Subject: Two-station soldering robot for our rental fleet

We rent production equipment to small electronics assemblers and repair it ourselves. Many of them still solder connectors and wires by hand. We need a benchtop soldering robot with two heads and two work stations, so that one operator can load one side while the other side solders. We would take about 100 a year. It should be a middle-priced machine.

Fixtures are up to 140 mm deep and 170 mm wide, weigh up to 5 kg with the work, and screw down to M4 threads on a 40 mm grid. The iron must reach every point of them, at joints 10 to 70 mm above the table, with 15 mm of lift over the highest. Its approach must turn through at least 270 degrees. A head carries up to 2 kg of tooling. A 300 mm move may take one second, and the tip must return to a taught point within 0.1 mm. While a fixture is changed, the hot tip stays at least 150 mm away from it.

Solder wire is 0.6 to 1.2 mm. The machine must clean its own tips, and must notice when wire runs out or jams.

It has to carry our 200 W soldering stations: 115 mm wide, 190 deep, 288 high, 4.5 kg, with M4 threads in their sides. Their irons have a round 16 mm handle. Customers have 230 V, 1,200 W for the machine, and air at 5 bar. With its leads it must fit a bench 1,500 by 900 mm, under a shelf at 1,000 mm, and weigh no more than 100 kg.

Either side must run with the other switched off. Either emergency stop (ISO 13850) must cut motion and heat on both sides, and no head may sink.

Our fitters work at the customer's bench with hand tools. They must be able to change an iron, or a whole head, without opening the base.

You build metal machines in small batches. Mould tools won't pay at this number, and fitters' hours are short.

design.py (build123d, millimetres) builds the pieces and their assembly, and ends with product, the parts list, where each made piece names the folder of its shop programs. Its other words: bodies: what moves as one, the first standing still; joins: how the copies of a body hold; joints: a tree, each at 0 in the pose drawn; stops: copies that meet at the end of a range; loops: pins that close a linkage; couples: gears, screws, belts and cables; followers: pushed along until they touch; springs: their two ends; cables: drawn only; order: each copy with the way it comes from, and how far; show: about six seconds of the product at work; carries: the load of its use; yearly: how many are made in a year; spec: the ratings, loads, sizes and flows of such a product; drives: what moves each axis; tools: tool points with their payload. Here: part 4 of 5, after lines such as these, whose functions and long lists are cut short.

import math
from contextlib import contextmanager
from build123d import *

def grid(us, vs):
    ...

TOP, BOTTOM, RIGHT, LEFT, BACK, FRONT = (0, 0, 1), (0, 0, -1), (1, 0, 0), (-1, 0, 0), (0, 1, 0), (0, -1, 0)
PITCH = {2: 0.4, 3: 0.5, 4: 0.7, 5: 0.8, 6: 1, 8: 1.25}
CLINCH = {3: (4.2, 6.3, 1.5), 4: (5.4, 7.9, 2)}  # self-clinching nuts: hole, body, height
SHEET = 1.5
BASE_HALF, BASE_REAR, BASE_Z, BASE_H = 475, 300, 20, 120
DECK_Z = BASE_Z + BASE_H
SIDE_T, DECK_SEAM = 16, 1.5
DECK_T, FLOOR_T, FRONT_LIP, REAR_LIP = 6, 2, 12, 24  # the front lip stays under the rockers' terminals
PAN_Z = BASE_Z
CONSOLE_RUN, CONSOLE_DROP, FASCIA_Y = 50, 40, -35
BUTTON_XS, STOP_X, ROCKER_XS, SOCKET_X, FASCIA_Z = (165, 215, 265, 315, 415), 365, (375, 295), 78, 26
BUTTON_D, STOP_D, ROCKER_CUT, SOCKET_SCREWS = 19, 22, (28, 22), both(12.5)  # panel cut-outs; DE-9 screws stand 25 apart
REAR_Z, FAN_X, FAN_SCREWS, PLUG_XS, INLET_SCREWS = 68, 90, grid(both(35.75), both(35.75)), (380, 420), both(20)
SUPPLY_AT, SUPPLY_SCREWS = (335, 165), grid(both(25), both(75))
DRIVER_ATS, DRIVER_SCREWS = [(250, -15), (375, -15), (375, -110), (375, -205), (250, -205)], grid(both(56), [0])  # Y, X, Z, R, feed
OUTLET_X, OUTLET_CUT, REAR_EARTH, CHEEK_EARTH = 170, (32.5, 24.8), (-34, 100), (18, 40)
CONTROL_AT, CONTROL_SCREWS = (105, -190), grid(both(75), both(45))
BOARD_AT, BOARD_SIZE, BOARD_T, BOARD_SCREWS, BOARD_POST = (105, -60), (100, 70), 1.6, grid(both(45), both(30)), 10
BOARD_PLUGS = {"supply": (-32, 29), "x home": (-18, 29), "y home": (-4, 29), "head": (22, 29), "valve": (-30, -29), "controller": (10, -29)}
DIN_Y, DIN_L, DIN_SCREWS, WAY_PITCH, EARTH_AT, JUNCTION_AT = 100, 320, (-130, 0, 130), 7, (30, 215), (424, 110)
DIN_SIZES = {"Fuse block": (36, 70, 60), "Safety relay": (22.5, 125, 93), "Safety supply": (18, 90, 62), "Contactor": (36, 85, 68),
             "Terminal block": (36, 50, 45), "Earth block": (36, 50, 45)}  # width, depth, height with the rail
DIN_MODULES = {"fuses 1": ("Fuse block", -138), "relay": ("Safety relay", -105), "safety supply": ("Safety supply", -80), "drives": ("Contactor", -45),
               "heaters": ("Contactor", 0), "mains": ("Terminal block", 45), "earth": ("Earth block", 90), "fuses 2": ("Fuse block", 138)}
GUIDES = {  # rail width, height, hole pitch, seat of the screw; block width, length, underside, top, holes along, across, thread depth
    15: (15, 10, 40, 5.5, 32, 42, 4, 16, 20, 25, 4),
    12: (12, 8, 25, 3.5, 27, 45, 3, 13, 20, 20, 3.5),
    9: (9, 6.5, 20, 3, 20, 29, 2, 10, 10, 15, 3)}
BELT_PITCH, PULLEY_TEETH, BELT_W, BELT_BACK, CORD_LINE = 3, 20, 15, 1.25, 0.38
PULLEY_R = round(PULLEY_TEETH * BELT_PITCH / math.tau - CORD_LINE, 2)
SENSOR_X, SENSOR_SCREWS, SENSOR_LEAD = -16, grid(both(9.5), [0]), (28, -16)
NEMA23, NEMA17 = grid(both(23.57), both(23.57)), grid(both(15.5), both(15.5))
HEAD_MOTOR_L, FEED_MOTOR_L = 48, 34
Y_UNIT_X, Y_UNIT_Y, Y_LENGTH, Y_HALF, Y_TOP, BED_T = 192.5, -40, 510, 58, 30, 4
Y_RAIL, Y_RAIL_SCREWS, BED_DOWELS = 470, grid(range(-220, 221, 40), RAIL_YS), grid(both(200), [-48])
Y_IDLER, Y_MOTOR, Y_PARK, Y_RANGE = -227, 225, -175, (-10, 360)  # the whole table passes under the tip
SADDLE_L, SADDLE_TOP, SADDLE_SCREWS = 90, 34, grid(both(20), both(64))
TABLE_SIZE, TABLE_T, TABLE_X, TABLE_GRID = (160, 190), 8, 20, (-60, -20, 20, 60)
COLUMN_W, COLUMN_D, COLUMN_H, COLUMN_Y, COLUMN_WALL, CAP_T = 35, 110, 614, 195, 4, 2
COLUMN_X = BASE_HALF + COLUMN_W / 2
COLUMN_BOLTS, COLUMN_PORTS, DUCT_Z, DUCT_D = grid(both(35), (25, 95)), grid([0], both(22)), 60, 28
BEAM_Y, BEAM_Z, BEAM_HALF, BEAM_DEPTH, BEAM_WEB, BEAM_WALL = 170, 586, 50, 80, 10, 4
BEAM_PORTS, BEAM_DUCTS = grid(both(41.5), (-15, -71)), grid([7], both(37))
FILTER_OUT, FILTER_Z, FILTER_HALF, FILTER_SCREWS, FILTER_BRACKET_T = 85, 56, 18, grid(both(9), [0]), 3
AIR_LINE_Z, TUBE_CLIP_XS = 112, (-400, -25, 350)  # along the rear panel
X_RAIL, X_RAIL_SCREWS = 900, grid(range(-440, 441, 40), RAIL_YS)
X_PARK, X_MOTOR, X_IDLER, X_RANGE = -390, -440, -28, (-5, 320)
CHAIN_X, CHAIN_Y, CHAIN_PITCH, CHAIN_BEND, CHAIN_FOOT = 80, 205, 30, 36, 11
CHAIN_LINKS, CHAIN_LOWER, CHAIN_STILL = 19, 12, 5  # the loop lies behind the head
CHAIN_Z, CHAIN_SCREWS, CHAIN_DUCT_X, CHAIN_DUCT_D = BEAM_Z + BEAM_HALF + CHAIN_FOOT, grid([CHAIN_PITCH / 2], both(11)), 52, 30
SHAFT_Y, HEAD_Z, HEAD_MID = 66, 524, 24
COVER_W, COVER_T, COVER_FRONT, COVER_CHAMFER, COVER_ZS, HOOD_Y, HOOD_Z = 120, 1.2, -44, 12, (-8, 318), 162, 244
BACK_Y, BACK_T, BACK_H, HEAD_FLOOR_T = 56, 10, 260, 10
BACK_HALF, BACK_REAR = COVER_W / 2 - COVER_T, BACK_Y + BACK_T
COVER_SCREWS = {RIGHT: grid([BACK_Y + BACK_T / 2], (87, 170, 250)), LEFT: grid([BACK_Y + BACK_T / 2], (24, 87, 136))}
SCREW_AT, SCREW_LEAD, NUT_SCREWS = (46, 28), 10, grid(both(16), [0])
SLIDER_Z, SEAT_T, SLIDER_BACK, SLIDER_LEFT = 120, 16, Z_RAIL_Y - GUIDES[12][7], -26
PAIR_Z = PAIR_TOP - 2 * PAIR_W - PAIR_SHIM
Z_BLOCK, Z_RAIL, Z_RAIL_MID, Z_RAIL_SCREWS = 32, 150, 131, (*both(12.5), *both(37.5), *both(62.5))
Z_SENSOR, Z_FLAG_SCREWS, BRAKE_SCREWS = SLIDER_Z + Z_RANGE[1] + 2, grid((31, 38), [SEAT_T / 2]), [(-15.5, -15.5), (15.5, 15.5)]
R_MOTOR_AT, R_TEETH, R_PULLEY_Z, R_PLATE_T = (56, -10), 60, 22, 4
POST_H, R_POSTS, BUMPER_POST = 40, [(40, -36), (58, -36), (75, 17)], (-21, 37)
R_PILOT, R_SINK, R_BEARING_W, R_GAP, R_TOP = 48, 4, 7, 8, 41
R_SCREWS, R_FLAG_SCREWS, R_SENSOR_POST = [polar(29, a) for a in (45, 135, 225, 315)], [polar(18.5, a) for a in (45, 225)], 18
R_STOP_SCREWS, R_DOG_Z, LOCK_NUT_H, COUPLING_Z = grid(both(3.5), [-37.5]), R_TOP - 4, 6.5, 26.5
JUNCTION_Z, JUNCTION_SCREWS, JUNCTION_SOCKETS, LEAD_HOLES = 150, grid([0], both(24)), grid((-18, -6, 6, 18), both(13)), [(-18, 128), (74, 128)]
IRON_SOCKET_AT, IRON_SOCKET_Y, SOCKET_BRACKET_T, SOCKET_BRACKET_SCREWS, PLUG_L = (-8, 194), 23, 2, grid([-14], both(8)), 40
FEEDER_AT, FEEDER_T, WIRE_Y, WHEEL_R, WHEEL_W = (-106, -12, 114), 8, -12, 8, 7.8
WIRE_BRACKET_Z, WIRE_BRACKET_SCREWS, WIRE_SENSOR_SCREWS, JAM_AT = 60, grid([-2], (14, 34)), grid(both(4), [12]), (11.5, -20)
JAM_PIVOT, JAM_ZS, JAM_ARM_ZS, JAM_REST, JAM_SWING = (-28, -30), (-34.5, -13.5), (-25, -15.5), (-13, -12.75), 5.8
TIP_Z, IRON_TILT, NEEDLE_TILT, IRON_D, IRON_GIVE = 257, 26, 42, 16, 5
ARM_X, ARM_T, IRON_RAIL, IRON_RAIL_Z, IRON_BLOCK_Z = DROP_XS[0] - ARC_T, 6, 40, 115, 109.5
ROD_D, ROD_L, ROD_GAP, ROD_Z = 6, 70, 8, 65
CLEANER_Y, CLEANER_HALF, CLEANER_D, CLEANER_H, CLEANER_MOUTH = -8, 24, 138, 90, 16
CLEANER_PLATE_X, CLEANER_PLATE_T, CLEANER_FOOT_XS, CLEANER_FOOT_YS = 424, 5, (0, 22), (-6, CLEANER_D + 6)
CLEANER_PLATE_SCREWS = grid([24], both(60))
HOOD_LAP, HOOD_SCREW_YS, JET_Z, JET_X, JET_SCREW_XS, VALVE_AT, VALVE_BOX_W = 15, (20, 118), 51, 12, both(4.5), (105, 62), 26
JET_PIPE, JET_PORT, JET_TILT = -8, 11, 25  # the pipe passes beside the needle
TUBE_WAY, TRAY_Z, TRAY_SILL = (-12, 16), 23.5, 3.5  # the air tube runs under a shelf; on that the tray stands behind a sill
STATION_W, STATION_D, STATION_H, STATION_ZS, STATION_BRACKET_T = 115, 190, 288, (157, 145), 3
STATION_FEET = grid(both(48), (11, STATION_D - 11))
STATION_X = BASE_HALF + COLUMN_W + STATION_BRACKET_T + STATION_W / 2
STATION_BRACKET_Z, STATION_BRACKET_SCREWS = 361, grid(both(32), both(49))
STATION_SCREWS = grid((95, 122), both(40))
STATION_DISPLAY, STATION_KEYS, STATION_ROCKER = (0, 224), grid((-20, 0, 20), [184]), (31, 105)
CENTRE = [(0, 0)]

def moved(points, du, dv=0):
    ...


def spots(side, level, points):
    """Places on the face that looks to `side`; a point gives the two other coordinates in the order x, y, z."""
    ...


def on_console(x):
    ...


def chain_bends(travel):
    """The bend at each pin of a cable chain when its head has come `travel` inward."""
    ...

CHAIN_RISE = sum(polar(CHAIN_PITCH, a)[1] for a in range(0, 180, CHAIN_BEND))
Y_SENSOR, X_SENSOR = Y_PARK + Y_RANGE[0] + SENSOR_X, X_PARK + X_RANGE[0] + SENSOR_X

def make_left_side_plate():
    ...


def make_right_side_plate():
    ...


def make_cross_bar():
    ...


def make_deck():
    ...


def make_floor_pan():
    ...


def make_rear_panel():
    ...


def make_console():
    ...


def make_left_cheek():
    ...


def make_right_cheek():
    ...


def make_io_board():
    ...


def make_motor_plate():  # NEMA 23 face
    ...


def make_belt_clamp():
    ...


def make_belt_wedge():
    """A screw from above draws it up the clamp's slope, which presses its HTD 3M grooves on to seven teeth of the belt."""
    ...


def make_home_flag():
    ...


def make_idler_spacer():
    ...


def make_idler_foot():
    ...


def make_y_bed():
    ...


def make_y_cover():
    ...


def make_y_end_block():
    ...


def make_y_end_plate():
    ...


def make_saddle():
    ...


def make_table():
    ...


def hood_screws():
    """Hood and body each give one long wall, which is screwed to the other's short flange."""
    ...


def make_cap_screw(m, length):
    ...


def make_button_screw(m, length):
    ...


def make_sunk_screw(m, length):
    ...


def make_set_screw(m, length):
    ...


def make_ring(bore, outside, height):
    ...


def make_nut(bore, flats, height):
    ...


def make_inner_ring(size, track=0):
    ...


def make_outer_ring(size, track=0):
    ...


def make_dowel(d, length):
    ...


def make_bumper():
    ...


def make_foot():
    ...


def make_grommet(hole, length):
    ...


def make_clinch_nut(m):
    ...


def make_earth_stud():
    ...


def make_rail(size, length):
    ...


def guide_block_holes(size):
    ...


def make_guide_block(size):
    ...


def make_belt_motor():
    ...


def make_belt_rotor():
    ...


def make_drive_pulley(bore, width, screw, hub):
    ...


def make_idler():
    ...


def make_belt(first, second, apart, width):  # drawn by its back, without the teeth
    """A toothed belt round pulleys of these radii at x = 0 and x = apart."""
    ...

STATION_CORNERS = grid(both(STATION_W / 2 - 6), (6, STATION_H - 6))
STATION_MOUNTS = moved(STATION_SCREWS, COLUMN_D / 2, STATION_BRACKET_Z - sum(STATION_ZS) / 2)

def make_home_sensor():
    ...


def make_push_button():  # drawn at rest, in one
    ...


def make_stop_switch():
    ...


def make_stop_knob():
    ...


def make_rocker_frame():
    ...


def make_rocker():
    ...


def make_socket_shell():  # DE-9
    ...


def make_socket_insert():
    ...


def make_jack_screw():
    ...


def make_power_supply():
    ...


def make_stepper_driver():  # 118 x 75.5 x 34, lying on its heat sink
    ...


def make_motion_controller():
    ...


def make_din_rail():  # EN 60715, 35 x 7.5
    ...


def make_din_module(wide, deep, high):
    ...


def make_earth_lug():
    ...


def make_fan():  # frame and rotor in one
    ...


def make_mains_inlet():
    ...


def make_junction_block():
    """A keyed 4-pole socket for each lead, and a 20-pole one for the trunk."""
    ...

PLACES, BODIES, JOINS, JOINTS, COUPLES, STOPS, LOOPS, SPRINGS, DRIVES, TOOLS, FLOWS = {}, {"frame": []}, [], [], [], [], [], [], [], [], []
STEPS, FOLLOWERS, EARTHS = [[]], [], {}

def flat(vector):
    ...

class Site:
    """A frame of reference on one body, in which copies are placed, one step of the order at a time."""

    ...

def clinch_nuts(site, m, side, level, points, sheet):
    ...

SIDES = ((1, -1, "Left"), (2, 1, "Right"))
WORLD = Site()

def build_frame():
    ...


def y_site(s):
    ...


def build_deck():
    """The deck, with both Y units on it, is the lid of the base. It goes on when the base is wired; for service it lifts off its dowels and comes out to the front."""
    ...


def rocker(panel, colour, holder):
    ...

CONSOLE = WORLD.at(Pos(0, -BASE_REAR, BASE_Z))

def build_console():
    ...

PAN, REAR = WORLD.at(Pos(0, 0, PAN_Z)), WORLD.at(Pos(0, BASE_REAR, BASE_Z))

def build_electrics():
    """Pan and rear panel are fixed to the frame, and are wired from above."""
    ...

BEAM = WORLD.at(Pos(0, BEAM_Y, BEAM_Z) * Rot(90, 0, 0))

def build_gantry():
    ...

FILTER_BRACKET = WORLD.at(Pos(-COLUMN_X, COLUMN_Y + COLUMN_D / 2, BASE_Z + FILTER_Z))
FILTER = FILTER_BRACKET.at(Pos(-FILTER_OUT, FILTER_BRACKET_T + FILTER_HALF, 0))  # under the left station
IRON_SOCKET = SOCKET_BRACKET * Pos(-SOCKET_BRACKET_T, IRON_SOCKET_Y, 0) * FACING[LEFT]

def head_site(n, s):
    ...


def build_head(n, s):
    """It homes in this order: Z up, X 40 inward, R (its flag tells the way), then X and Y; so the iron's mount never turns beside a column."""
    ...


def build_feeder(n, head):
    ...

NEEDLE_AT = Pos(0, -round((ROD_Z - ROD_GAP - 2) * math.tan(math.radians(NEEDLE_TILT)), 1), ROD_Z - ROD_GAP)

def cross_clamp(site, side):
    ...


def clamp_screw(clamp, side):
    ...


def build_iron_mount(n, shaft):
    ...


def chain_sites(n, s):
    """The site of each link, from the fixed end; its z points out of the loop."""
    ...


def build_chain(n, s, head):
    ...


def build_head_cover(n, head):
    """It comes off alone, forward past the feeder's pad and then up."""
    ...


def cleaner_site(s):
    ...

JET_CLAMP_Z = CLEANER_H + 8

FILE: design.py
def build_cleaner(n, s):
    plate = WORLD.at(Pos(s * CLEANER_PLATE_X, CLEANER_Y + CLEANER_D / 2, DECK_Z) * Rot(0, 0, 90 - 90 * s))
    plate.put("Cleaner plate", travel=20)
    plate.fit("Button screw M4x10", TOP, CLEANER_PLATE_T, CLEANER_PLATE_SCREWS)
    cleaner = cleaner_site(s)
    with cleaner.aside(f"cleaner {n}", FRONT):
        foot = cleaner.put("Cleaner foot")
        body = cleaner.put("Cleaner body")
        for side, points in hood_screws():
            clinch_nuts(cleaner, 3, (-side[0], 0, 0), side[0] * (CLEANER_HALF - 2 * SHEET), points, body)
        clinch_nuts(cleaner, 3, BACK, SHEET, grid(JET_SCREW_XS, [JET_Z]), body)
        shelf = cleaner.put("Cleaner shelf", travel=100)
        JOINS.extend([[body, foot, "weld"], [shelf, body, "weld"]])  # spot and tack welds
        for side, y in ((FRONT, 0), (BACK, CLEANER_D)):
            JOINS.append([*cleaner.fit("Tube grommet", side, y, [TUBE_WAY]), body, "snap"])
        with cleaner.aside(f"cleaner hood {n}"):
            valve = cleaner.at(Pos(-CLEANER_HALF, *VALVE_AT))
            JOINS.append([cleaner.put("Cleaner hood"), valve.put("Valve box", side=LEFT), "weld"])
            STEPS[-1].append({"put": [valve.copy("Air valve", Pos(SHEET - VALVE_BOX_W, 0, 0))], "path": [[7.5, 0, 0], [0, 80, 0]]})
            valve.fit("Valve nut", LEFT, -VALVE_BOX_W, CENTRE)
        for side, points in hood_screws():
            cleaner.fit("Button screw M3x5", side, side[0] * CLEANER_HALF, points)
        holder = cleaner.at(Pos(0, 0, JET_Z) * Rot(0, 90 - 90 * s, 0))
        holder.put("Jet block", side=FRONT)
        holder.fit("Cap screw M3x16", FRONT, -13, grid(JET_SCREW_XS, [0]))
        cleaner.fit("Clamp rod", TOP, JET_Z - 9, [(s * JET_X, -5)])
        holder.fit("Set screw M4x5", FRONT, -13, [(JET_X, 0)])
        clamp = cross_clamp(cleaner.at(Pos(s * JET_X, ROD_GAP / 2 - 5, JET_CLAMP_Z) * Rot(0, 0, 90)), TOP)
        clamp_screw(clamp, LEFT)
        jet = cleaner.at(Pos(s * JET_X, ROD_GAP - 5, JET_CLAMP_Z))
        STEPS[-1].append({"put": [jet.copy("Air jet", Rot(-JET_TILT, 0, 0) * Rot(0, 90 - 90 * s, 0))], "path": [[-18 * s, 0, 0], [0, 0, 40]]})
        clamp_screw(clamp, RIGHT)
        jet.put("Air elbow", Pos(s * JET_PORT, 0, 0) * Rot(0, 0, 90 - 90 * s), (s, 0, 0))
        FLOWS.append({"of": "air", "bar": 5, "in": jet.point(s * (JET_PORT + 8), 0, -15), "out": jet.at(Rot(-JET_TILT, 0, 0)).point(s * JET_PIPE, 48, 0), "bore": 1.2})
    cleaner.fit("Button screw M4x6", TOP, SHEET, grid([CLEANER_FOOT_XS[s > 0]], CLEANER_FOOT_YS), 12)
    tray = cleaner.step([cleaner.copy("Dross tray", Pos(0, 0, TRAY_Z))], path=[(0, 0, TRAY_SILL + 0.5), (0, CLEANER_D, 0)])
    JOINS.append([*tray, shelf, "rests"])


def station_site(n, s):
    return WORLD.at(Pos(s * STATION_X, COLUMN_Y - COLUMN_D / 2, STATION_ZS[n - 1]))


def build_station(n, s):
    bracket = WORLD.at(Pos(s * BASE_HALF, COLUMN_Y, STATION_BRACKET_Z) * Rot(0, 90 - 90 * s, 0))
    bracket.put("Station bracket", side=BACK, travel=130)
    bracket.fit("Button screw M4x8", LEFT, -STATION_BRACKET_T, STATION_BRACKET_SCREWS)
    station = station_site(n, s)
    with station.aside(f"station {n}", (s, 0, 0)):
        case = station.put("Station case")
        station.put("Station display", Pos(STATION_DISPLAY[0], 0, STATION_DISPLAY[1]), FRONT)
        station.fit("Station key", FRONT, 0, STATION_KEYS)
        rocker(station.at(spots(FRONT, 0, [STATION_ROCKER])[0] * Rot(0, 0, 90)), "Red", case)
        station.fit("Panel screw", FRONT, 0, STATION_CORNERS)
        feet = station.step([station.copy("Station foot", Pos(x, y, 0)) for x, y in STATION_FEET], BOTTOM)
        JOINS.extend([foot, case, "glue"] for foot in feet)
    bracket.fit("Button screw M4x10", LEFT, COLUMN_W, moved(STATION_SCREWS, 0, (STATION_ZS[1] - STATION_ZS[0]) / 2))


PENDANT_AT = {1: (-192.5, -275, 0), 2: (197, -298, 3)}  # as they lie: x, y, turn


def lay_pendant(n):
    x, y, turn = PENDANT_AT[n]
    pendant = Site(Pos(x, y, DECK_Z + BED_T + SADDLE_TOP + TABLE_T) * Rot(0, 0, turn), f"table {n}")
    parts = pendant.step([pendant.copy(f"Pendant {part}") for part in ("base", "top", "keypad", "display")])
    JOINS.append([parts[0], f"Table-{n}", "rests"])


def build_robot():
    build_frame()
    build_console()
    build_electrics()
    build_gantry()
    build_deck()
    for n, s, _ in SIDES:
        build_cleaner(n, s)
        build_station(n, s)
    for n, s, _ in SIDES:
        head, shaft = build_head(n, s)
        build_chain(n, s, head)
        build_feeder(n, head)
        build_head_cover(n, head)
        build_iron_mount(n, shaft)
        head.at(IRON_SOCKET).put("Round plug", travel=20)
        lay_pendant(n)


build_robot()

# ---------------------------------------------------------------- cables and tubes

CABLES = []
EARTH, TUBE = "green plastic", "#dcdcd8 plastic"
LEAD, SIGNAL = "black rubber", "grey plastic"  # sheathed, with all their cores; each is drawn to one of its terminals, without its plug


def on(site, *points):
    return [(site.body, Vector(site.point(*p))) for p in points]


def cable(d, finish, stations):
    CABLES.append({"d": d, "finish": finish, "through": [[body, flat(point), flat(way.normalized())] for body, point, way in stations]})


def dressed(d, corners):
    """Straight runs between the corners, with bends of four diameters' radius where there is room."""
    points = [p for _, p in corners]
    stations = [(corners[0][0], points[0], points[1] - points[0])]
    for k in range(1, len(points) - 1):
        come, go = points[k] - points[k - 1], points[k + 1] - points[k]
        room = min(come.length * (0.98 if k == 1 else 0.49), go.length * (0.98 if k == len(points) - 2 else 0.49))
        reach = min(max(4 * d * math.tan(math.radians(come.get_angle(go)) / 2), 2), room)
        stations += [(corners[k][0], points[k] - come.normalized() * reach, come), (corners[k][0], points[k] + go.normalized() * reach, go)]
    return stations + [(corners[-1][0], points[-1], points[-1] - points[-2])]


def hanging(start, points, end):
    """A free loop between two stations."""
    line = [start[1], *[p for _, p in points], end[1]]
    return [(body, p, (line[k + 2] - p).normalized() + (p - line[k]).normalized()) for k, (body, p) in enumerate(points)] + [end]


def wire(d, finish, *corners):
    cable(d, finish, dressed(d, [c if isinstance(c[0], str) else ("frame", Vector(c)) for c in corners]))


def plug(x, y, z, rise):
    """A lead that leaves a terminal upward."""
    return [(x, y, z), (x, y, z + rise)]


def supply(s, k, rise=24):
    """Terminals from the right: 4 live, 3 neutral, 2 earth, 1 to -1 minus, -2 to -4 plus."""
    return plug(s * SUPPLY_AT[0] + 9.5 * k, SUPPLY_AT[1] - 99.5, PAN_Z + 17, rise)


def control(s, x, y, rise=14):
    return plug(s * (CONTROL_AT[0] + x), CONTROL_AT[1] + y, PAN_Z + 30, rise)


def module(name, way, row, rise=20):
    """A terminal on the DIN rail: ways count from the middle, and row 1 is the rear one."""
    piece, middle = DIN_MODULES[name]
    _, deep, high = DIN_SIZES[piece]
    return plug(middle + WAY_PITCH * way, DIN_Y + row * (deep / 2 - 7), PAN_Z + high - 15, rise)


def earth(name, rise=24):
    return on(EARTHS[name], (12, 0, 1.5), (12, 0, rise))


def rocker_lead(s, k, side, colours):
    """Both cores of a lead on their tabs of a rocker; returns the start of the sheath."""
    x, y, z = s * (ROCKER_XS[k] + 6 * side), FASCIA_Y - BASE_REAR + 27, BASE_Z + FASCIA_Z
    for pole, colour in zip((1, -1), colours):
        wire(2.5, f"{colour} plastic", (x, y, z + 5 * pole), (x, y + 15, z + 5 * pole), (x, y + 22, z + 1.3 * pole), (x, y + 26, z + 1.3 * pole))
    return [(x, y + 26, z), (x, y + 48, z)]


def wire_power(s):
    """One side's mains and earth, and its 24 V through the fuses to the drives' contactor and the fan."""
    fuses, outlet, cores = f"fuses {(3 + s) // 2}", BASE_REAR + SHEET - 22, ("#6b3e1e", "blue")
    wire(6, LEAD, *module("mains", s, -1), (10 + 7 * s, 20, 70), (10 + 7 * s, -252, 66), (s * 320, -252, 66), *rocker_lead(s, 0, -1, cores)[::-1])
    wire(6, LEAD, *rocker_lead(s, 0, 1, cores), (s * 445, -255, 62), (s * 445, 35, 67), *supply(s, 4, 30)[::-1])
    wire(6, LEAD, *supply(s, 3, 80), (s * 200, 22, 112), (s * 14, 22, 104), *module("heaters", 2 * s, -1, 31)[::-1])
    wire(6, LEAD, *module("heaters", 2 * s, 1), (s * 14, 200, 93), (s * 130, 232, 84), (s * OUTLET_X, 232, 84), (s * OUTLET_X, outlet, 84))
    wire(3, EARTH, *module("earth", 2 * s, 1, 12), (90 + 14 * s, 185, 40), (s * (OUTLET_X - 10), 222, 40), (s * (OUTLET_X - 10), 255, 80), (s * (OUTLET_X - 10), outlet, 80))
    wire(3, EARTH, *module("earth", 2 * s, -1, 12), (90 + 14 * s, 58, 62), (90 + 14 * s, 31, 40), (s * 300, 31, 40), (s * 330, 40, 57), *supply(s, 2, 20)[::-1])
    wire(3, EARTH, *module("earth", s, -1, 12), (90 + 7 * s, 58, 62), (90 + 7 * s, 22, 28), (s * 188, 5, 28), (s * 188, -270, 28), (s * 410, -266, 28), *earth(s)[::-1])
    for k, (way, row) in enumerate(((-2, -1), (-1, 1), (1, -1))):  # 2.5 mm2 to the fuses of drives, controller and fan
        wire(4, "red plastic", *supply(s, -2 - k, 36 + 6 * k), *module(fuses, way * s, row, 34 - 6 * k)[::-1])
    wire(4, "black plastic", *supply(s, 0, 54), *module(fuses, 0, 1, 22)[::-1])
    wire(4, "red plastic", *module(fuses, -2 * s, 1, 16), (s * 124, 178, 81), (-45 + 14 * s, 178, 104), *module("drives", 2 * s, 1, 31)[::-1])
    wire(3, LEAD, *module(fuses, s, 1, 12), (s * 145, 160, 77), (s * (FAN_X + 28), 240, 54), (s * (FAN_X + 28), BASE_REAR - 25, 54))
    return fuses


def wire_base(s):
    """One side's leads inside the base."""
    def driver(k, u, rise=16):
        return plug(s * DRIVER_ATS[k][0] + u, DRIVER_ATS[k][1] - 32, PAN_Z + 28, rise)

    def junction(x, y, rise=34):
        return plug(s * (JUNCTION_AT[0] + x), JUNCTION_AT[1] + y, PAN_Z + 12, rise)

    fuses, cores = wire_power(s), ("red", "red")  # the green rocker's poles share the current
    wire(5, LEAD, *module("drives", 2 * s, -1, 16), (-45 + 14 * s, 25, 89), (-12 + 3 * s, -30, 76), (-12 + 3 * s, -260, 56), *rocker_lead(s, 1, -1, cores)[::-1])
    wire(5, LEAD, *rocker_lead(s, 1, 1, cores), (s * 301, -260, 82), *driver(4, 9, 34)[::-1])
    wire(4, "black plastic", *supply(s, -1), *driver(1, 25, 14)[::-1])
    for k in range(len(DRIVER_ATS)):
        wire(3, SIGNAL, *control(s, 55 - 8 * k, 42), *driver(k, -30, 21)[::-1])
        if k:
            wire(5, LEAD, *driver(k, 17), *driver(k - 1, 9)[::-1])
        if k > 1:
            wire(4, LEAD, *driver(k, 34, 24), (s * (400 + 6 * k), 30, 78), *junction(12 * k - 30, -13, 44)[::-1])
    wire(4, LEAD, *module(fuses, -s, -1, 14), (s * 131, 30, 79), (s * 135, -60, 76), *control(s, 10, 42, 20)[::-1])
    wire(5, LEAD, *driver(0, 17), (s * 200, 20, 64), (s * 185, 128, 82), *module(fuses, 2 * s, 1, 17)[::-1])
    wire(3, LEAD, *module(fuses, 2 * s, -1, 10), (s * 152, 45, 72), *board(s, "supply")[::-1])
    wire(4, SIGNAL, *board(s, "controller", 36), *control(s, -20, 42)[::-1])
    for k, (x, y) in enumerate(((-18, -13), (-18, 13))):
        wire(3.5, SIGNAL, *[(u + 8 * k - 4, v, w) for u, v, w in board(s, "head", 30)], (s * 170, 40 + 5 * k, 56), (s * 270, 110 + y, 56), *junction(x, y, 24)[::-1])
    for k, x in enumerate(BUTTON_XS):
        wire(2.5, SIGNAL, *on(CONSOLE.at(on_console(s * x)), (4, 0, -28), (4, 0, -42)), (s * (x - 20), -270, 92), *control(s, 15 + 10 * k, -42, 38)[::-1])
    wire(4, SIGNAL, (s * SOCKET_X, FASCIA_Y - BASE_REAR + 8, 46), (s * SOCKET_X, -285, 46), (s * SOCKET_X, -268, 76), *control(s, -27, -42, 26)[::-1])
    for k, (x, end) in enumerate(zip(PLUG_XS, (control(s, -45, 42, 18), board(s, "valve", 38)))):
        wire(3, SIGNAL, (s * x, BASE_REAR - 10.5, BASE_Z + REAR_Z), (s * x, 272, BASE_Z + REAR_Z), (s * (260 + 8 * k), 150, 62), (s * (160 + 8 * k), 30, 63), *end[::-1])
    # The two leads to each Y unit have a loop on the pan, so that the deck can be raised and their plugs drawn
    wire(5, LEAD, *driver(0, 34, 24), (s * 262, 30, 72), (s * 262, 80, 23), (s * 262, 215, 23), (s * 225, 215, 23), (s * 225, 110, 23), (s * 203, 110, 85),
         (s * 203, Y_UNIT_Y + Y_MOTOR - 28.2, 85))
    wire(1.6, SIGNAL, *sensor_lead(y_site(s).at(Pos(Y_SENSOR, 0, 0)), 60), (s * 200, -150, 80), (s * 215, -140, 21), (s * 290, -140, 21), (s * 290, -75, 21), (s * 205, -75, 21),
         (s * 190, -60, 84), *board(s, "y home", 54)[::-1])
    return driver(1, 34, 34), junction(0, 0, 52)


def board(s, name, rise=26):
    u, v = BOARD_PLUGS[name]
    return plug(s * BOARD_AT[0] + u, BOARD_AT[1] + v, PAN_Z - FLOOR_T + BOARD_POST + BOARD_T, rise)


def sensor_lead(sensor, depth):
    """From a home sensor, under the belt and down through the bed."""
    return on(sensor, (4, -6.5, -1.05), (4, SENSOR_LEAD[1], -1.05), (17, SENSOR_LEAD[1], 2.5), (*SENSOR_LEAD, 2.5), (*SENSOR_LEAD, -depth))


IRON_LOOPS = {1: [(-32, 42, 215), (-12, 40, 186), (14, 58, 172), (18, 105, 160), (12, 135, 182), (4, 116, 204)],
              2: [(-38, 44, 205), (0, 50, 180), (52, 85, 184), (76, 105, 155), (72, 125, 120), (45, 150, 125), (25, 150, 175), (10, 122, 204)]}  # from the tip, as they hang


def wire_gantry(n, s, x_driver, base_junction):
    """Up the column, along the beam and through the chain; the contacts are crimped on first, and their housings fitted after the pull."""
    def through_chain(y):
        return [(link.body, Vector(x, y, z), Vector(link.way(RIGHT))) for link in chain_sites(n, s) for x, _, z in [link.point(CHAIN_PITCH / 2, 0, 0)]]

    def to_chain(y):
        return [(s * 190, y, upper), (s * 130, y, 592), (s * 48, y, 592), (s * 48, y, CHAIN_Z), (s * CHAIN_X, y, CHAIN_Z)]

    duct, (lower, upper), top = BASE_Z + DUCT_Z, (BEAM_Z + z for _, z in BEAM_DUCTS), CHAIN_Z + CHAIN_RISE
    head, moving = head_site(n, s), Site(body=f"head {n}")
    wire(5, LEAD, *x_driver, (s * 400, 187, duct), (s * 497, 187, duct), (s * 497, 200, lower), (s * 375, 200, lower),
         (s * 375, 215, BEAM_Z), (s * (-X_MOTOR - 28.2), 215, BEAM_Z))
    wire(1.6, SIGNAL, *sensor_lead(BEAM.at(Rot(0, 0, 90 + 90 * s) * Pos(X_SENSOR, 0, 0)), 22), (s * 385, 206, lower), (s * 486, 206, lower), (s * 486, 204, duct),
         (s * 400, 204, duct), (s * 170, 55, 66), *board(s, "x home", 36)[::-1])
    trunk = on(moving, (s * 348, 202, top), (s * 318, 202, top), (s * 318, 195, HEAD_Z + JUNCTION_Z)) + on(head, *[(HEAD_MID, BACK_REAR + y, JUNCTION_Z) for y in (54, 12)])
    cable(8, LEAD, dressed(8, on(WORLD, *base_junction, (s * 420, COLUMN_Y, duct), (s * 501.5, COLUMN_Y, duct), (s * 501.5, 202, upper), *to_chain(202)))
          + through_chain(202) + dressed(8, trunk))

    # The station's extension lead stays in the machine and ends in the socket on the head
    to_socket = on(moving, (s * 348, 211, top), (s * 322, 211, top), (s * 322, 211, top - 40)) + on(head, (48, 128, 180)) + on(head.at(IRON_SOCKET), (0, 0, -58), (0, 0, -12))
    cable(5, LEAD, dressed(5, on(station_site(n, s), (0, STATION_D + 8, 110), (0, STATION_D + 45, 110))
                           + on(WORLD, (s * COLUMN_X, 375, 270), (s * COLUMN_X, 227, 270), (s * 499, 226, upper), (s * 400, 226, upper), *to_chain(211)))
          + through_chain(211) + dressed(5, to_socket))


def wire_iron(n, s):
    """The iron's own lead, from its plug through the clip on the cover."""
    head, (clip_y, clip_z) = head_site(n, s), COVER_SCREWS[LEFT][0]
    shaft, iron = (head.at(Pos(0, 0, TIP_Z - HEAD_Z), f"{body} {n}") for body in ("shaft", "iron"))
    lean, clip = iron.at(Rot(-IRON_TILT, 0, 0)), head.at(Pos(HEAD_MID - COVER_W / 2 - 3.5, clip_y - 9, clip_z))
    down = dressed(5, on(head.at(IRON_SOCKET), (0, 0, PLUG_L), (0, 0, PLUG_L + 17)) + on(head, (-67, 76, 164)) + on(clip, (0, 0, 104), (0, 0, -10)))
    cable(5, LEAD, down + hanging(down[-1], on(shaft, *IRON_LOOPS[n]), (iron.body, Vector(lean.point(0, 0, 192)), Vector(lean.way(BOTTOM)))))


FEED_LOOPS = {1: [(-86, -71, 233), (-31, -161, 153), (-3, -216, 63), (-16, -186, 30), (-12, -152, 72), (0, -114, 112)],
              2: [(-138, -46, 263), (-191, -46, 201), (-205, -50, 150), (-184, -62, 79), (-126, -90, 27), (-62, -122, 68), (-12, -118, 112)]}  # from the tip, as they hang


def wire_head(n, s):
    head = head_site(n, s)

    def run(d, x, z, *corners):
        wire(d, LEAD, *on(head, (HEAD_MID + x, BACK_REAR + 12, JUNCTION_Z + z), (HEAD_MID + x, 102, JUNCTION_Z + z), *corners))

    run(4, 6, 13, (22, 102, 215), (22, 102, 275), (40, 75, 275), (40, SCREW_AT[1] + 21, 275))
    run(2.5, 18, 13, (29, 102, 215), (29, 102, 300), (46, 75, 300), (46, SCREW_AT[1] + 21, 300))
    run(4, 18, -13, (74, 102, 128), (74, R_MOTOR_AT[1], 128), (74, R_MOTOR_AT[1], POST_H + R_PLATE_T + HEAD_MOTOR_L))
    run(2, -6, -13, (10, 102, 130), (-18, 102, 130), (-18, 50, 130), (-17, 50, 145), (SLIDER_LEFT + 6, 50, Z_SENSOR))
    run(2, 6, -13, (20, 102, 126), (-18, 102, 126), (-18, 50, 126), (-18, 50, 51), (0, 50, 48), (0, BACK_Y - R_SENSOR_POST, 45))
    run(4, -18, 13, (-52, 102, 135), (-58, 16, 114), (FEEDER_AT[0] - WHEEL_R + 21, 16, 114))
    run(2.5, -6, 13, (8, 108, 170), (-44, 100, 150), (-44, 70, 126), (-52, 18, 140), (-66, 15, 184), (FEEDER_AT[0], 15, 184), (FEEDER_AT[0], FEEDER_AT[1] + WIRE_Y + 17, 184))
    x, z = FEEDER_AT[0] + JAM_AT[0] + 12, FEEDER_AT[2] + JAM_AT[1]
    run(2.5, -18, -13, (-24, 106, 136), (-44, 92, 121), (-46, 50, 114), (-52, -15, z), (x + 20, -15, z))
    for tab in (-1, 1):  # the jam switch's common and break contacts
        wire(1.2, "black plastic", *on(head, (x, -15, z + 8 * tab), (x + 5, -15, z + 8 * tab), (x + 16, -15, z + 0.6 * tab), (x + 20, -15, z + 0.6 * tab)))

    outlet, shaft = head.at(Pos(*FEEDER_AT), f"jam lever {n}"), head.at(Pos(0, 0, TIP_Z - HEAD_Z), f"shaft {n}")
    needle = shaft.at(NEEDLE_AT * Rot(NEEDLE_TILT, 0, 0), f"iron {n}")
    start = (outlet.body, Vector(outlet.point(0, WIRE_Y, JAM_ZS[0] - 13)), Vector(BOTTOM))
    loop = on(shaft.at(body=head.body), *FEED_LOOPS[n][:-2]) + on(shaft.at(body=f"slider {n}"), FEED_LOOPS[n][-2]) + on(shaft, FEED_LOOPS[n][-1])
    cable(4, TUBE, [start] + hanging(start, loop, (needle.body, Vector(needle.point(0, 0, 26)), Vector(needle.way(BOTTOM)))))


AIR_LOOPS = {1: [(-30, -28, 12), (-55, -26, 18), (-61, -10, 46)], 2: [(4, -28, 12), (42, -26, 16), (52, -10, 46)]}  # from the cleaner, as they hang


def wire_cleaner(n, s):
    """Behind the cleaner, tubes and lead keep beside or under the way of its tray."""
    cleaner, rear = cleaner_site(s), BASE_REAR + SHEET + 1
    x, y, z = SHEET + 8 - CLEANER_HALF - VALVE_BOX_W, VALVE_AT[0] + 20, VALVE_AT[1]
    (u, w), line, plugs = TUBE_WAY, BASE_Z + AIR_LINE_Z, BASE_REAR + SHEET + PLUG_L
    inside = dressed(4, on(cleaner, (x, y + 8, z - 8), (x, 154, z - 8), (x, 154, w), (u, 154, w), (u, -4, w)))
    loop = on(cleaner, *AIR_LOOPS[n])
    cable(4, TUBE, inside + hanging(inside[-1], loop, ("frame", Vector(cleaner.point(31 * s, ROD_GAP - 5, JET_CLAMP_Z - 17)), Vector(TOP))))
    way = [(-495, rear + 2, 100), (-485, rear + 2, line), (362, rear + 2, line), (402, rear + 2, 148), (390, 265, 143)] if s > 0 else [(-500, 271, 148), (-462, 262, 145)]
    wire(4, TUBE, *on(FILTER, *[(FILTER_HALF + reach, 0, -4.5 * s) for reach in (22, 60)]), *way, *on(cleaner, (x + 16, 172, -2), (x, 166, z + 8), (x, y + 8, z + 8)))
    wire(3, LEAD, *on(cleaner, (x, y, z), (x, 160, z), (x + 20, 164, -3)), (s * 458, 280, 142), (s * 462, 335, 144), *[(s * PLUG_XS[1], plugs + v, BASE_Z + REAR_Z) for v in (20, 0)])
    wire(4, LEAD, *on(station_site(n, s), (0, STATION_D + 8, 50), (0, STATION_D + 35, 50)), *[(s * PLUG_XS[0], plugs + v, BASE_Z + REAR_Z) for v in (35, 0)])
    wire(6, LEAD, *on(station_site(n, s), (0, STATION_D + 8, 170), (0, STATION_D + 55, 170)), (s * 520, 400, 50), *[(s * OUTLET_X, v, BASE_Z + REAR_Z) for v in (350, rear + 1)])


def wire_mains_and_stops():
    def stop(s, pole):
        return on(CONSOLE.at(on_console(s * STOP_X)), (pole, 0, -37), (pole, 0, -52))

    inlet = BASE_REAR + SHEET - 22
    wire(7, LEAD, (0, inlet, 82), (0, 220, 82), (45, 160, 80), *module("mains", 0, 1, 30)[::-1])
    wire(3, EARTH, (8, inlet, 70), (8, 258, 70), (97, 170, 62), *module("earth", 1, 1, 12)[::-1])
    wire(3, EARTH, *earth("rear", 20), (-34, 272, 60), (90, 160, 62), *module("earth", 0, 1, 12)[::-1])
    wire(3, EARTH, *earth("frame", 12), (-22, 272, 92), (-22, 255, 55), (83, 150, 62), *module("earth", -1, 1, 12)[::-1])
    wire(3, EARTH, *earth("pan", 12), (67.5, 150, 30), (67.5, 60, 30), (82, 60, 68), *module("earth", 0, -1, 18)[::-1])
    wire(6, LEAD, *module("mains", -2, 1, 64), *module("safety supply", 0.5, 1, 47)[::-1])
    wire(3, LEAD, *module("safety supply", -0.5, -1, 56), *module("relay", 1, 1, 25)[::-1])
    for way, name in ((0, "drives"), (-1, "heaters")):
        wire(3, SIGNAL, *module("relay", way, 1, 26 - 5 * way), (-85, 172, 124 - 5 * way), *module(name, 0, 1, 51 - 5 * way)[::-1])
    for s in (-1, 1):
        wire(3, "yellow plastic", *module("relay", s, -1, 22), (-105 + 7 * s, 13, 120), (-105 + 7 * s, 13, 86), (s * 30, -215, 89), (s * 330, -225, 96), *stop(s, 5 * s)[::-1])
    wire(3, "yellow plastic", *stop(-1, 5), (-335, -280, 104), (335, -280, 104), *stop(1, -5)[::-1])
    wire(2.5, SIGNAL, *module("relay", 0, -1, 22), (-105, 13, 120), (-105, 13, 80), *control(-1, -35, 42, 30)[::-1])
    wire(3, SIGNAL, *control(-1, -55, 42, 32), *control(1, -55, 42, 32)[::-1])


def wire_robot():
    wire_mains_and_stops()
    for n, s, _ in SIDES:
        wire_gantry(n, s, *wire_base(s))
        wire_head(n, s)
        wire_iron(n, s)
        wire_cleaner(n, s)


wire_robot()

# ---------------------------------------------------------------- list of pieces

PLATE, PROFILE, ALU_SHEET, STEEL, ZINC_STEEL = "aluminium 6061-T6", "aluminium 6063-T6", "aluminium 5052-H32", "steel DC01", "galvanised steel DX51D"
SILVER, WHITE, GREY, BLACK = "aluminium", "#e2dedc paint", "#585a68 paint", "black paint"
MADE = [
    (PLATE, SILVER, "Left side plate, Right side plate, Cross bar, Deck, Motor plate, Belt clamp, Y end block, Saddle, Table, Stop block, Carriage, Backplate, "
                    "Head floor, Z slider, Thrust block, Z motor shelf, R housing, R inner spacer, R motor plate, Post, Feeder plate, Feeder body, "
                    "R stop, Pinch lever, Jam lever, Spring block, Guide holder, Shaft clamp, Drop bar, Arc plate, Iron arm, Spring seat, Iron holder, Cross clamp, Cleaner plate, Jet block, "
                    "Belt wedge, Buffer rod, Jam seat, Needle arm"),
    (PROFILE, SILVER, "Y bed, Y cover, Left column, Right column, Beam, Beam cover"),
    (ALU_SHEET, SILVER, "Y end plate, Column cap, Motor lid, Feeder bracket, Chain hanger"),
    (STEEL, WHITE, "Console, Left cheek, Right cheek, Rear panel"),
    ("mild steel S235", "zinc steel", "Station bracket, Filter bracket"),
    (STEEL, GREY, "Head cover, Head lid"),
    (STEEL, BLACK, "Cleaner foot, Cleaner body, Cleaner shelf, Cleaner hood, Valve box"),
    (ZINC_STEEL, "zinc steel", "Floor pan, Socket bracket, Wire bracket"),
    ("stainless steel 304", "stainless steel", "Home flag, Z flag, R flag, Bearing retainer"),
    (STEEL, "blackened steel", "Dross tray"),
    ("stainless steel 303", "stainless steel", "Thrust spacer, R sleeve, Spool spindle, Inlet tube, Needle post, Needle stem, Clamp rod"),
    ("steel C45", "steel", "Feed wheel, Pinch wheel"),
    ("steel C45", "blackened steel", "Idler foot, Idler spacer"),
    ("spring steel", "steel", "Pinch spring, Jam spring, Iron spring"),
    ("FR4", "green plastic", "IO board")]


def thread(d, start, end, male=True, pitch=None):
    return {"male": male, "d": d, "pitch": pitch or PITCH[d], "from": [0, 0, start], "to": [0, 0, end]}


def threads(side, level, points, d, depth, male=False, pitch=None):
    """The threads of a bought piece that run `depth` in from a face."""
    return [{"male": male, "d": d, "pitch": pitch or PITCH[d], "from": flat(p.position), "to": flat((p * Pos(0, 0, -depth)).position)} for p in spots(side, level, points)]


def bought(name, finish, material, grams=None, tapping=()):
    return {"bought": name, "finish": finish, "material": material, **({"grams": grams} if grams else {}), **({"threads": list(tapping)} if tapping else {})}


def guide_block(name, size, grams):
    return bought(f"linear guide block {name}", "steel", "steel", grams, threads(TOP, GUIDES[size][7], guide_block_holes(size), 3, GUIDES[size][10]))


BELT_MOTOR, Z_MOTOR = "stepper motor 57 x 56, 1.26 N m, 24 V 2.8 A", "stepper motor 42 x 48 with rear shaft, 0.5 N m, 24 V 1.7 A"
R_MOTOR, FEED_MOTOR = "stepper motor 42 x 48, 0.5 N m, 24 V 1.7 A", "stepper motor 42 x 34, 0.3 N m, 24 V 1.3 A"
BRAKE, BALL_SCREW, SPLINE = "power-off brake 0.5 N m, 24 V 4 W", "ball screw 1210 with flanged nut, end machined", "ball spline 15 with keyed nut, light preload, end machined"
CHAIN, IRON = "cable chain 15 x 30 R48", "induction soldering iron 36 V 200 W with sensor"
STATION, TEACH = "soldering station 230 V 200 W with over-temperature cut-out", "teach pendant, RS-422"
ROCKER, STOP, SOCKET = "rocker switch KCD4, 250 V 16 A", "emergency stop switch 22 mm, latching, 2 NC", "D-sub socket DE-9"
JAM_SWITCH = "microswitch 20 x 10 x 6.5, pin plunger, 2.5 N, trips within 1 mm"
STANDARDS = {"Cap screw": "ISO4762", "Button screw": "ISO7380", "Sunk screw": "ISO10642", "Set screw": "ISO4026"}

# Set screws, shoulder screws, studs and all screws on the slides and heads go in with medium thread locker
PIECES = {
    **{name: {"folder": name.lower().replace(" ", "_"), "material": material, "finish": finish} for material, finish, names in MADE for name in names.split(", ")},
    **{name: {"bought": f"{STANDARDS[name.rpartition(' ')[0]]} {name.rpartition(' ')[2]}", "finish": "stainless steel"} for name in PLACES if name.rpartition(" ")[0] in STANDARDS},
    **{f"{ring} ring {size}": {"bought": f"BEARING {size}"} for ring in ("Inner", "Outer") for size in ("685", "698")},
    "Inner ring 6806": bought("ball bearing 6806-2Z", "steel", "steel", 9),
    "Outer ring 6806": bought("ball bearing 6806-2Z", "steel", "steel", 16),
    "Panel screw": {"bought": "ISO7380 M4x8", "finish": "blackened steel"},
    "Washer M5": {"bought": "ISO7089 M5"},
    "Washer M4": {"bought": "ISO7089 M4"},
    "Nut M3": {"bought": "ISO4032 M3"},
    "Nut M4": {"bought": "ISO4032 M4"},
    "Thin nut M5": {"bought": "ISO4035 M5"},
    **{f"Clinch nut M{m}": {"bought": f"CLINCH M{m}"} for m in CLINCH},
    "Earth stud": {"bought": "STUD M4x10"},
    "Tooth washer": bought("toothed lock washer DIN 6798 M4", "zinc steel", "steel"),
    "Lock nut": bought("bearing lock nut RN8, M8 x 1, with locking screw", "blackened steel", "steel", None, [thread(8, 0, LOCK_NUT_H, False, 1)]),
    "Stud": {"bought": "ROD M5x16"},
    "Spring pin": {"bought": "ISO2338 2.5x30"},
    **{name: {"bought": f"ISO2338 {name.split()[1]}"} for name in PLACES if name.startswith("Dowel")},
    "Wave spring": bought("wave spring for a 42 mm bearing, 100 N at 3 mm, free 4.5", "steel", "spring steel", 3),
    "Bearing shim": bought("shim ring 16 x 19 x 0.25, picked at assembly from a set of 0.2 to 0.55 in steps of 0.05", "steel", "steel"),
    "Standoff": {"bought": f"STANDOFF M3x{BOARD_POST}"},
    "Station foot": {"bought": "FOOT 14x9"},
    "Idler shim": bought("shim ring 5 x 6.8 x 1", "steel", "steel"),
    "Shoulder screw": bought("shoulder screw 5 x 8, M4", "stainless steel", "steel", None, [thread(4, 0, -6)]),
    "Thumb screw": bought("knurled screw DIN 653 M4x8", "stainless steel", "steel", None, [thread(4, 0, -8)]),
    "Jack screw": bought("D-sub jack screw M3", "nickel", "brass", None, [thread(3, 0, -6)]),
    "Bumper": bought("urethane rubber buffer 10 x 10 with M4 stud, 90 Shore A", "black rubber", "rubber", 2, [thread(4, 0, -6)]),
    "Foot": bought("machine foot 30 x 18 with M8 stud", "black rubber", "rubber", 30, [thread(8, 0, -14)]),
    **{name: bought(f"rubber grommet for a {name.split()[1]} mm hole", "black rubber", "rubber") for name in PLACES if name.startswith("Grommet")},
    "Tube grommet": bought("rubber grommet 4 x 7 for 1.5 mm sheet", "black rubber", "rubber"),
    "Lead clip": bought("P-clip for 5 mm cable", "black plastic", "PA6"),
    "Tube clip": bought("self-adhesive clip for 4 mm tube", "white plastic", "PA6"),
    "Sensor post": bought("hexagon spacer M3 x 18, male and female", "brass", "brass", None, [thread(3, 0, -6), *threads(TOP, R_SENSOR_POST, CENTRE, 3, 8)]),
    **{f"{axis} rail": bought(f"linear guide rail MGN{size} x {length}", "steel", "steel") for axis, size, length in (("X", 15, X_RAIL), ("Y", 15, Y_RAIL), ("Z", 12, Z_RAIL), ("Iron", 9, IRON_RAIL))},
    "Guide block": guide_block("MGN15C", 15, 59),
    "Z guide block": guide_block("MGN12H", 12, 54),
    "Iron guide block": guide_block("MGN9C", 9, 16),
    "Belt motor": bought(BELT_MOTOR, BLACK, "steel", 480),
    "Belt rotor": bought(BELT_MOTOR, "steel", "steel", 220),
    "Z motor": bought(Z_MOTOR, BLACK, "steel", 270, threads(TOP, 0, NEMA17, 3, 4.5) + threads(BOTTOM, -HEAD_MOTOR_L, BRAKE_SCREWS, 3, 6)),
    "Z rotor": bought(Z_MOTOR, "steel", "steel", 100),
    "R motor": bought(R_MOTOR, BLACK, "steel", 270, threads(TOP, 0, NEMA17, 3, 4.5)),
    "R rotor": bought(R_MOTOR, "steel", "steel", 95),
    "Feed motor": bought(FEED_MOTOR, BLACK, "steel", 170, threads(TOP, 0, NEMA17, 3, 4.5)),
    "Feed rotor": bought(FEED_MOTOR, "steel", "steel", 55),
    "Z brake": bought(BRAKE, "zinc steel", "steel", 160),
    "Brake disc": bought(BRAKE, "blackened steel", "steel", 20),
    "Drive pulley": bought("timing pulley HTD 3M, 20 teeth, 15 wide, bore 8", SILVER, "aluminium", None, threads(RIGHT, 8.5, [(0, -5.25)], 4, 5)),
    "R drive pulley": bought("timing pulley HTD 3M, 20 teeth, 9 wide, bore 5", SILVER, "aluminium", None, threads(RIGHT, 7, [(0, -4.5)], 3, 5)),
    "R pulley": bought("timing pulley HTD 3M, 60 teeth, 9 wide, bore 30", SILVER, "aluminium", None,
                       threads(LEFT, -22, [(0, R_DOG_Z - R_PULLEY_Z)], 4, 7) + threads(BACK, 22, [(0, R_DOG_Z - R_PULLEY_Z)], 3, 7) + threads(TOP, R_TOP - R_PULLEY_Z, R_FLAG_SCREWS, 3, 7)),
    "Idler": bought("toothed idler HTD 3M, 20 teeth, 15 wide", SILVER, "aluminium"),
    **{f"{axis} belt": bought(f"timing belt HTD {length}-3M, {width} wide", "black rubber", "rubber") for axis, length, width in (("X", 885, BELT_W), ("Y", 966, BELT_W), ("R", 240, 9))},
    "Ball screw": bought(BALL_SCREW, "steel", "steel", None, [thread(8, 22, 13, pitch=1)]),
    "Ball nut": bought(BALL_SCREW, "steel", "steel"),
    "Coupling": bought("bellows coupling 19 x 25, bores 5 and 6", SILVER, "aluminium", None, threads(RIGHT, 9.5, grid([0], (5, 20)), 4, 7.5)),
    "Spline shaft": bought(SPLINE, "chrome", "steel", None, [thread(8, SLIDER_Z + PAIR_Z + 22, SLIDER_Z + PAIR_Z + 13, pitch=1)]),
    "Spline nut": bought(SPLINE, "steel", "steel"),
    "Spline key": bought("parallel key 3.5 x 3.5 x 20", "steel", "steel"),
    "Chain link": bought(CHAIN, "black plastic", "PA6"),
    "Chain end": bought(CHAIN, "black plastic", "PA6"),
    "Iron handle": bought(IRON, "stainless steel", "steel", 95, [thread(12, 48, 58, pitch=1)]),
    "Iron tip": bought("soldering tip, iron-plated copper", "blackened steel", "copper"),
    "Tip nut": bought("tip sleeve nut M12 x 1", "stainless steel", "steel", None, [thread(12, 57.5, 47, False, 1)]),
    "Needle": bought("solder feed needle for wire to 1.2, with a collet for 4 mm tube", "stainless steel", "steel"),
    "Wire sensor": bought("ring sensor for wire break, 24 V", "black plastic", "ABS", 12),
    "Jam switch": bought(JAM_SWITCH, "black plastic", "PA6", 3),
    "Jam plunger": bought(JAM_SWITCH, "red plastic", "PA6"),
    "Tube fitting": bought("push-in fitting M5 for 4 mm tube", "brass", "brass", None, [thread(5, 0, -5)]),
    "Air jet": bought("air blow nozzle M5", "nickel", "brass", None, threads(RIGHT, JET_PORT, CENTRE, 5, 5)),
    "Air elbow": bought("push-in swivel elbow M5 for 4 mm tube", "#30344a plastic", "brass", 8, threads(LEFT, -4, CENTRE, 5, 4, male=True)),

    "Air valve": bought("solenoid air valve 2/2, 24 V 3 W", "black plastic", "aluminium", 70, threads(LEFT, -7, CENTRE, 10, 7, True, 1)),
    "Valve nut": bought("knurled ring nut M10 x 1", "nickel", "brass", None, [thread(10, 0, 4, False, 1)]),
    "Air filter": bought("air filter and regulator with water separator, G1/8", "grey plastic", "aluminium", 180,
                         threads(RIGHT, FILTER_HALF, CENTRE, 9.7, 2 * FILTER_HALF, pitch=0.907) + threads(FRONT, -FILTER_HALF, FILTER_SCREWS, 4, 8)),
    "Air inlet": bought("push-in fitting G1/8 for 8 mm tube", "nickel", "brass", None, [thread(9.7, 0, -7, pitch=0.907)]),
    "Air splitter": bought("push-in Y fitting G1/8 for two 4 mm tubes", "black plastic", "brass", 14, [thread(9.7, 0, -7, pitch=0.907)]),
    "Station case": bought(STATION, "#a3132c paint", "aluminium", 4400, threads(FRONT, 0, STATION_CORNERS, 4, 10)
                           + [t for side in (LEFT, RIGHT) for t in threads(side, side[0] * STATION_W / 2, STATION_MOUNTS, 4, 10)]),
    "Station display": bought(STATION, "#3c5550 plastic", "glass", 15),
    "Station key": bought(STATION, "yellow plastic", "ABS", 1),
    "Pendant base": bought(TEACH, "#e0741c plastic", "ABS", 150),
    "Pendant top": bought(TEACH, "#3a3b40 plastic", "ABS", 230),
    "Pendant keypad": bought(TEACH, "#b4bcc6 plastic", "ABS", 25),
    "Pendant display": bought(TEACH, "#6e7470 plastic", "glass", 35),
    "Home sensor": bought("slotted photoelectric sensor 24 V NPN", "black plastic", "PC", 4),
    "Push button": bought("metal push button 19 mm, 1 NO", "stainless steel", "steel", 18, [thread(BUTTON_D, 0, -12, pitch=1)]),
    "Button nut": bought("panel nut M19 x 1", "nickel", "brass", None, [thread(BUTTON_D, 0, 3, False, 1)]),
    "Stop switch": bought(STOP, "#e8a53c plastic", "PA6", 30, [thread(STOP_D, 0, -12, pitch=1)]),
    "Stop knob": bought(STOP, "#e02020 plastic", "PA6", 10),
    "Stop nut": bought("panel nut M22 x 1", "nickel", "brass", None, [thread(STOP_D, 0, 4, False, 1)]),
    "Rocker frame": bought(ROCKER, "black plastic", "PA6", 12),
    "Red rocker": bought(ROCKER, "#a01414 plastic", "PC", 2),
    "Green rocker": bought(ROCKER, "#0f7a40 plastic", "PC", 2),
    "Socket shell": bought(SOCKET, "nickel", "steel", 5),
    "Socket insert": bought(SOCKET, "#1c2f9c plastic", "PA6", 1),
    "Power supply": bought("switching power supply 230 V to 24 V 350 W", SILVER, "aluminium", 760, threads(BOTTOM, 0, SUPPLY_SCREWS, 4, 5)),
    "Stepper driver": bought("microstepping driver 24 V 4.2 A", BLACK, "aluminium", 230),
    "Motion controller": bought("five-axis motion controller 24 V 5 W", "dark grey paint", "steel", 380),
    "DIN rail": bought(f"DIN rail 35 x 7.5 x {DIN_L}", "zinc steel", "steel"),
    "Safety relay": bought("safety relay, two channels, 24 V", "yellow plastic", "PA6", 190),
    "Safety supply": bought("DIN rail power supply 230 V to 24 V 15 W, class II, current limited", "grey plastic", "PA6", 80),
    "Contactor": bought("contactor, four poles, 25 A, coil 24 V 4 W", "grey plastic", "PA6", 370),
    "Fuse block": bought("fuse terminal block for 5 x 20 fuses: 10 A, 2 A, 1 A, 1 A", "grey plastic", "PA6", 80),
    "Earth block": bought("protective earth terminal block, 10 ways, 4 mm2", "green plastic", "brass", 90),
    "Terminal block": bought("two-pole distribution block, 5 ways a pole, 32 A", "grey plastic", "PA6", 50),
    "Earth lug": bought("ring terminal M4", "brass", "brass"),
    "Fan": bought("fan 80 x 25, 24 V 2 W", "black plastic", "PA6", 80, threads(BOTTOM, 0, FAN_SCREWS, 4, 25)),
    "Mains inlet": bought("mains inlet IEC C14 with 10 A fuse", "black plastic", "PA6", 25),
    "Mains outlet": bought("mains outlet IEC 60320 F, snap-in, 10 A", "black plastic", "PA6", 12),
    "Round socket": bought("circular socket GX16", "nickel", "zinc", 12, [thread(16, 0, -12, pitch=1), thread(16, 2, 8, pitch=1)]),
    "Round plug": bought("circular plug GX16, 7 A, with cable clamp", "nickel", "zinc", 18, [thread(16, 3, 8.5, False, 1)]),
    "Socket nut": bought("panel nut M16 x 1", "nickel", "brass", None, [thread(16, 0, 3, False, 1)]),
    "Junction block": bought("junction block, one 20-pole and eight 4-pole keyed sockets, 5 A", "grey plastic", "PA6", 45),
}


def work_show():
    def at_once(seconds, **moves):
        return {"move": {f"{axis}{n}": value[n - 1] for axis, value in moves.items() for n in (1, 2)}, "seconds": seconds}

    def traverse(*stations):
        steps = []
        for travel in stations:
            move = {f"x{n}": travel[n - 1] for n, _, _ in SIDES}
            for n, _, _ in SIDES:
                move |= {f"chain{n} pin {k}": chain_bends(travel[n - 1])[k] - chain_bends(0)[k] for k in range(CHAIN_STILL + 1, CHAIN_LINKS - 2)}
            steps.append({"move": move, "seconds": 0.2, "steady": True})
        return steps

    def solder(feed):
        return [at_once(0.5, z=(-66, -66)), at_once(0.4, feed=(feed, feed)), at_once(0.5, z=(0, 0))]

    return [at_once(0.4, z=(-46, -46)), at_once(0.8, z=(0, 0), y=(300, 300)), *traverse((60, 60), (120, 100), (150, 100)), at_once(0.3, r=(-60, 60)), *solder(-120),
            *traverse((180, 120), (240, 180), (290, 240)), at_once(0.5, r=(60, -60)), *solder(-240), at_once(0.8, r=(0, 0), y=(0, 0)),
            *traverse((240, 240), (180, 180), (120, 120), (60, 60), (0, 0))]


def copies(name, piece):
    return [place * piece for place in PLACES[name]]


if __name__ == "__main__":
    assembly = Compound(children=[
        *copies("Left side plate", make_left_side_plate()),  # Left side plate
        *copies("Cross bar", make_cross_bar()),  # Cross bar
        *copies("Cap screw M6x20", make_cap_screw(6, 20)),  # Cap screw M6x20
        *copies("Right side plate", make_right_side_plate()),  # Right side plate
        *copies("Grommet 28", make_grommet(DUCT_D, SIDE_T)),  # Grommet 28
        *copies("Deck", make_deck()),  # Deck
        *copies("Dowel 4x10", make_dowel(4, 10)),  # Dowel 4x10
        *copies("Dowel 4x16", make_dowel(4, 16)),  # Dowel 4x16
        *copies("Dowel 6x16", make_dowel(6, 16)),  # Dowel 6x16
        *copies("Tooth washer", make_ring(4.3, 8, 0.5)),  # Tooth washer
        *copies("Earth lug", make_earth_lug()),  # Earth lug
        *copies("Button screw M4x10", make_button_screw(4, 10)),  # Button screw M4x10
        *copies("Sunk screw M5x16", make_sunk_screw(5, 16)),  # Sunk screw M5x16
        *copies("Y bed", make_y_bed()),  # Y bed
        *copies("Y rail", make_rail(15, Y_RAIL)),  # Y rail
        *copies("Cap screw M3x14", make_cap_screw(3, 14)),  # Cap screw M3x14
        *copies("Motor plate", make_motor_plate()),  # Motor plate
        *copies("Belt motor", make_belt_motor()),  # Belt motor
        *copies("Belt rotor", make_belt_rotor()),  # Belt rotor
        *copies("Cap screw M5x10", make_cap_screw(5, 10)),  # Cap screw M5x10
        *copies("Drive pulley", make_drive_pulley(8, BELT_W, 4, 7.5)),  # Drive pulley
        *copies("Set screw M4x5", make_set_screw(4, 5)),  # Set screw M4x5
        *copies("Washer M5", make_ring(5.3, 10, 1)),  # Washer M5
        *copies("Cap screw M5x12", make_cap_screw(5, 12)),  # Cap screw M5x12
        *copies("Idler shim", make_ring(5.1, 6.8, 1)),  # Idler shim
        *copies("Idler foot", make_idler_foot()),  # Idler foot
        *copies("Idler", make_idler()),  # Idler
        *copies("Inner ring 685", make_inner_ring("685")),  # Inner ring 685
        *copies("Outer ring 685", make_outer_ring("685")),  # Outer ring 685
        *copies("Idler spacer", make_idler_spacer()),  # Idler spacer
        *copies("Button screw M5x25", make_button_screw(5, 25)),  # Button screw M5x25
        *copies("Home sensor", make_home_sensor()),  # Home sensor
        *copies("Cap screw M3x10", make_cap_screw(3, 10)),  # Cap screw M3x10
        *copies("Guide block", make_guide_block(15)),  # Guide block
        *copies("Y belt", make_belt(PULLEY_R, PULLEY_R, Y_MOTOR - Y_IDLER, BELT_W)),  # Y belt
        *copies("Saddle", make_saddle()),  # Saddle
        *copies("Belt clamp", make_belt_clamp()),  # Belt clamp
        *copies("Button screw M4x12", make_button_screw(4, 12)),  # Button screw M4x12
        *copies("Belt wedge", make_belt_wedge()),  # Belt wedge
        *copies("Home flag", make_home_flag()),  # Home flag
        *copies("Button screw M3x6", make_button_screw(3, 6)),  # Button screw M3x6
        *copies("Cap screw M3x8", make_cap_screw(3, 8)),  # Cap screw M3x8
        *copies("Y end block", make_y_end_block()),  # Y end block
        *copies("Bumper", make_bumper()),  # Bumper
        *copies("Cap screw M4x25", make_cap_screw(4, 25)),  # Cap screw M4x25
        *copies("Y end plate", make_y_end_plate()),  # Y end plate
        *copies("Y cover", make_y_cover()),  # Y cover
        *copies("Button screw M3x8", make_button_screw(3, 8)),  # Button screw M3x8
        *copies("Table", make_table()),  # Table
        *copies("Cap screw M4x12", make_cap_screw(4, 12)),  # Cap screw M4x12
        *copies("Console", make_console()),  # Console
        *copies("Left cheek", make_left_cheek()),  # Left cheek
        *copies("Clinch nut M4", make_clinch_nut(4)),  # Clinch nut M4
        *copies("Earth stud", make_earth_stud()),  # Earth stud
        *copies("Nut M4", make_nut(4, 7, 3.2)),  # Nut M4
        *copies("Right cheek", make_right_cheek()),  # Right cheek
        *copies("Push button", make_push_button()),  # Push button
        *copies("Button nut", make_nut(BUTTON_D, 22, 3)),  # Button nut
        *copies("Stop switch", make_stop_switch()),  # Stop switch
        *copies("Stop knob", make_stop_knob()),  # Stop knob
        *copies("Stop nut", make_nut(STOP_D, 26, 4)),  # Stop nut
        *copies("Rocker frame", make_rocker_frame()),  # Rocker frame
        *copies("Red rocker", make_rocker()),  # Red rocker
        *copies("Green rocker", make_rocker()),  # Green rocker
        *copies("Socket shell", make_socket_shell()),  # Socket shell
        *copies("Socket insert", make_socket_insert()),  # Socket insert
        *copies("Jack screw", make_jack_screw()),  # Jack screw
        *copies("Nut M3", make_nut(3, 5.5, 2.4)),  # Nut M3
        *copies("Cap screw M4x16", make_cap_screw(4, 16)),  # Cap screw M4x16
        *copies("Foot", make_foot()),  # Foot
        *copies("Floor pan", make_floor_pan()),  # Floor pan
        *copies("Clinch nut M3", make_clinch_nut(3)),  # Clinch nut M3
        *copies("Standoff", make_ring(3, 4.2, BOARD_POST)),  # Standoff
        *copies("IO board", make_io_board()),  # IO board
        *copies("Power supply", make_power_supply()),  # Power supply
        *copies("Button screw M4x6", make_button_screw(4, 6)),  # Button screw M4x6
        *copies("Junction block", make_junction_block()),  # Junction block
        *copies("Motion controller", make_motion_controller()),  # Motion controller
        *copies("Stepper driver", make_stepper_driver()),  # Stepper driver
        *copies("Button screw M4x8", make_button_screw(4, 8)),  # Button screw M4x8
        *copies("DIN rail", make_din_rail()),  # DIN rail
        *copies("Fuse block", make_din_module(*DIN_SIZES["Fuse block"])),  # Fuse block
        *copies("Safety relay", make_din_module(*DIN_SIZES["Safety relay"])),  # Safety relay
        *copies("Safety supply", make_din_module(*DIN_SIZES["Safety supply"])),  # Safety supply
        *copies("Contactor", make_din_module(*DIN_SIZES["Contactor"])),  # Contactor
        *copies("Terminal block", make_din_module(*DIN_SIZES["Terminal block"])),  # Terminal block
        *copies("Earth block", make_din_module(*DIN_SIZES["Earth block"])),  # Earth block
        *copies("Rear panel", make_rear_panel()),  # Rear panel
        *copies("Fan", make_fan()),  # Fan
        *copies("Mains inlet", make_mains_inlet()),  # Mains inlet
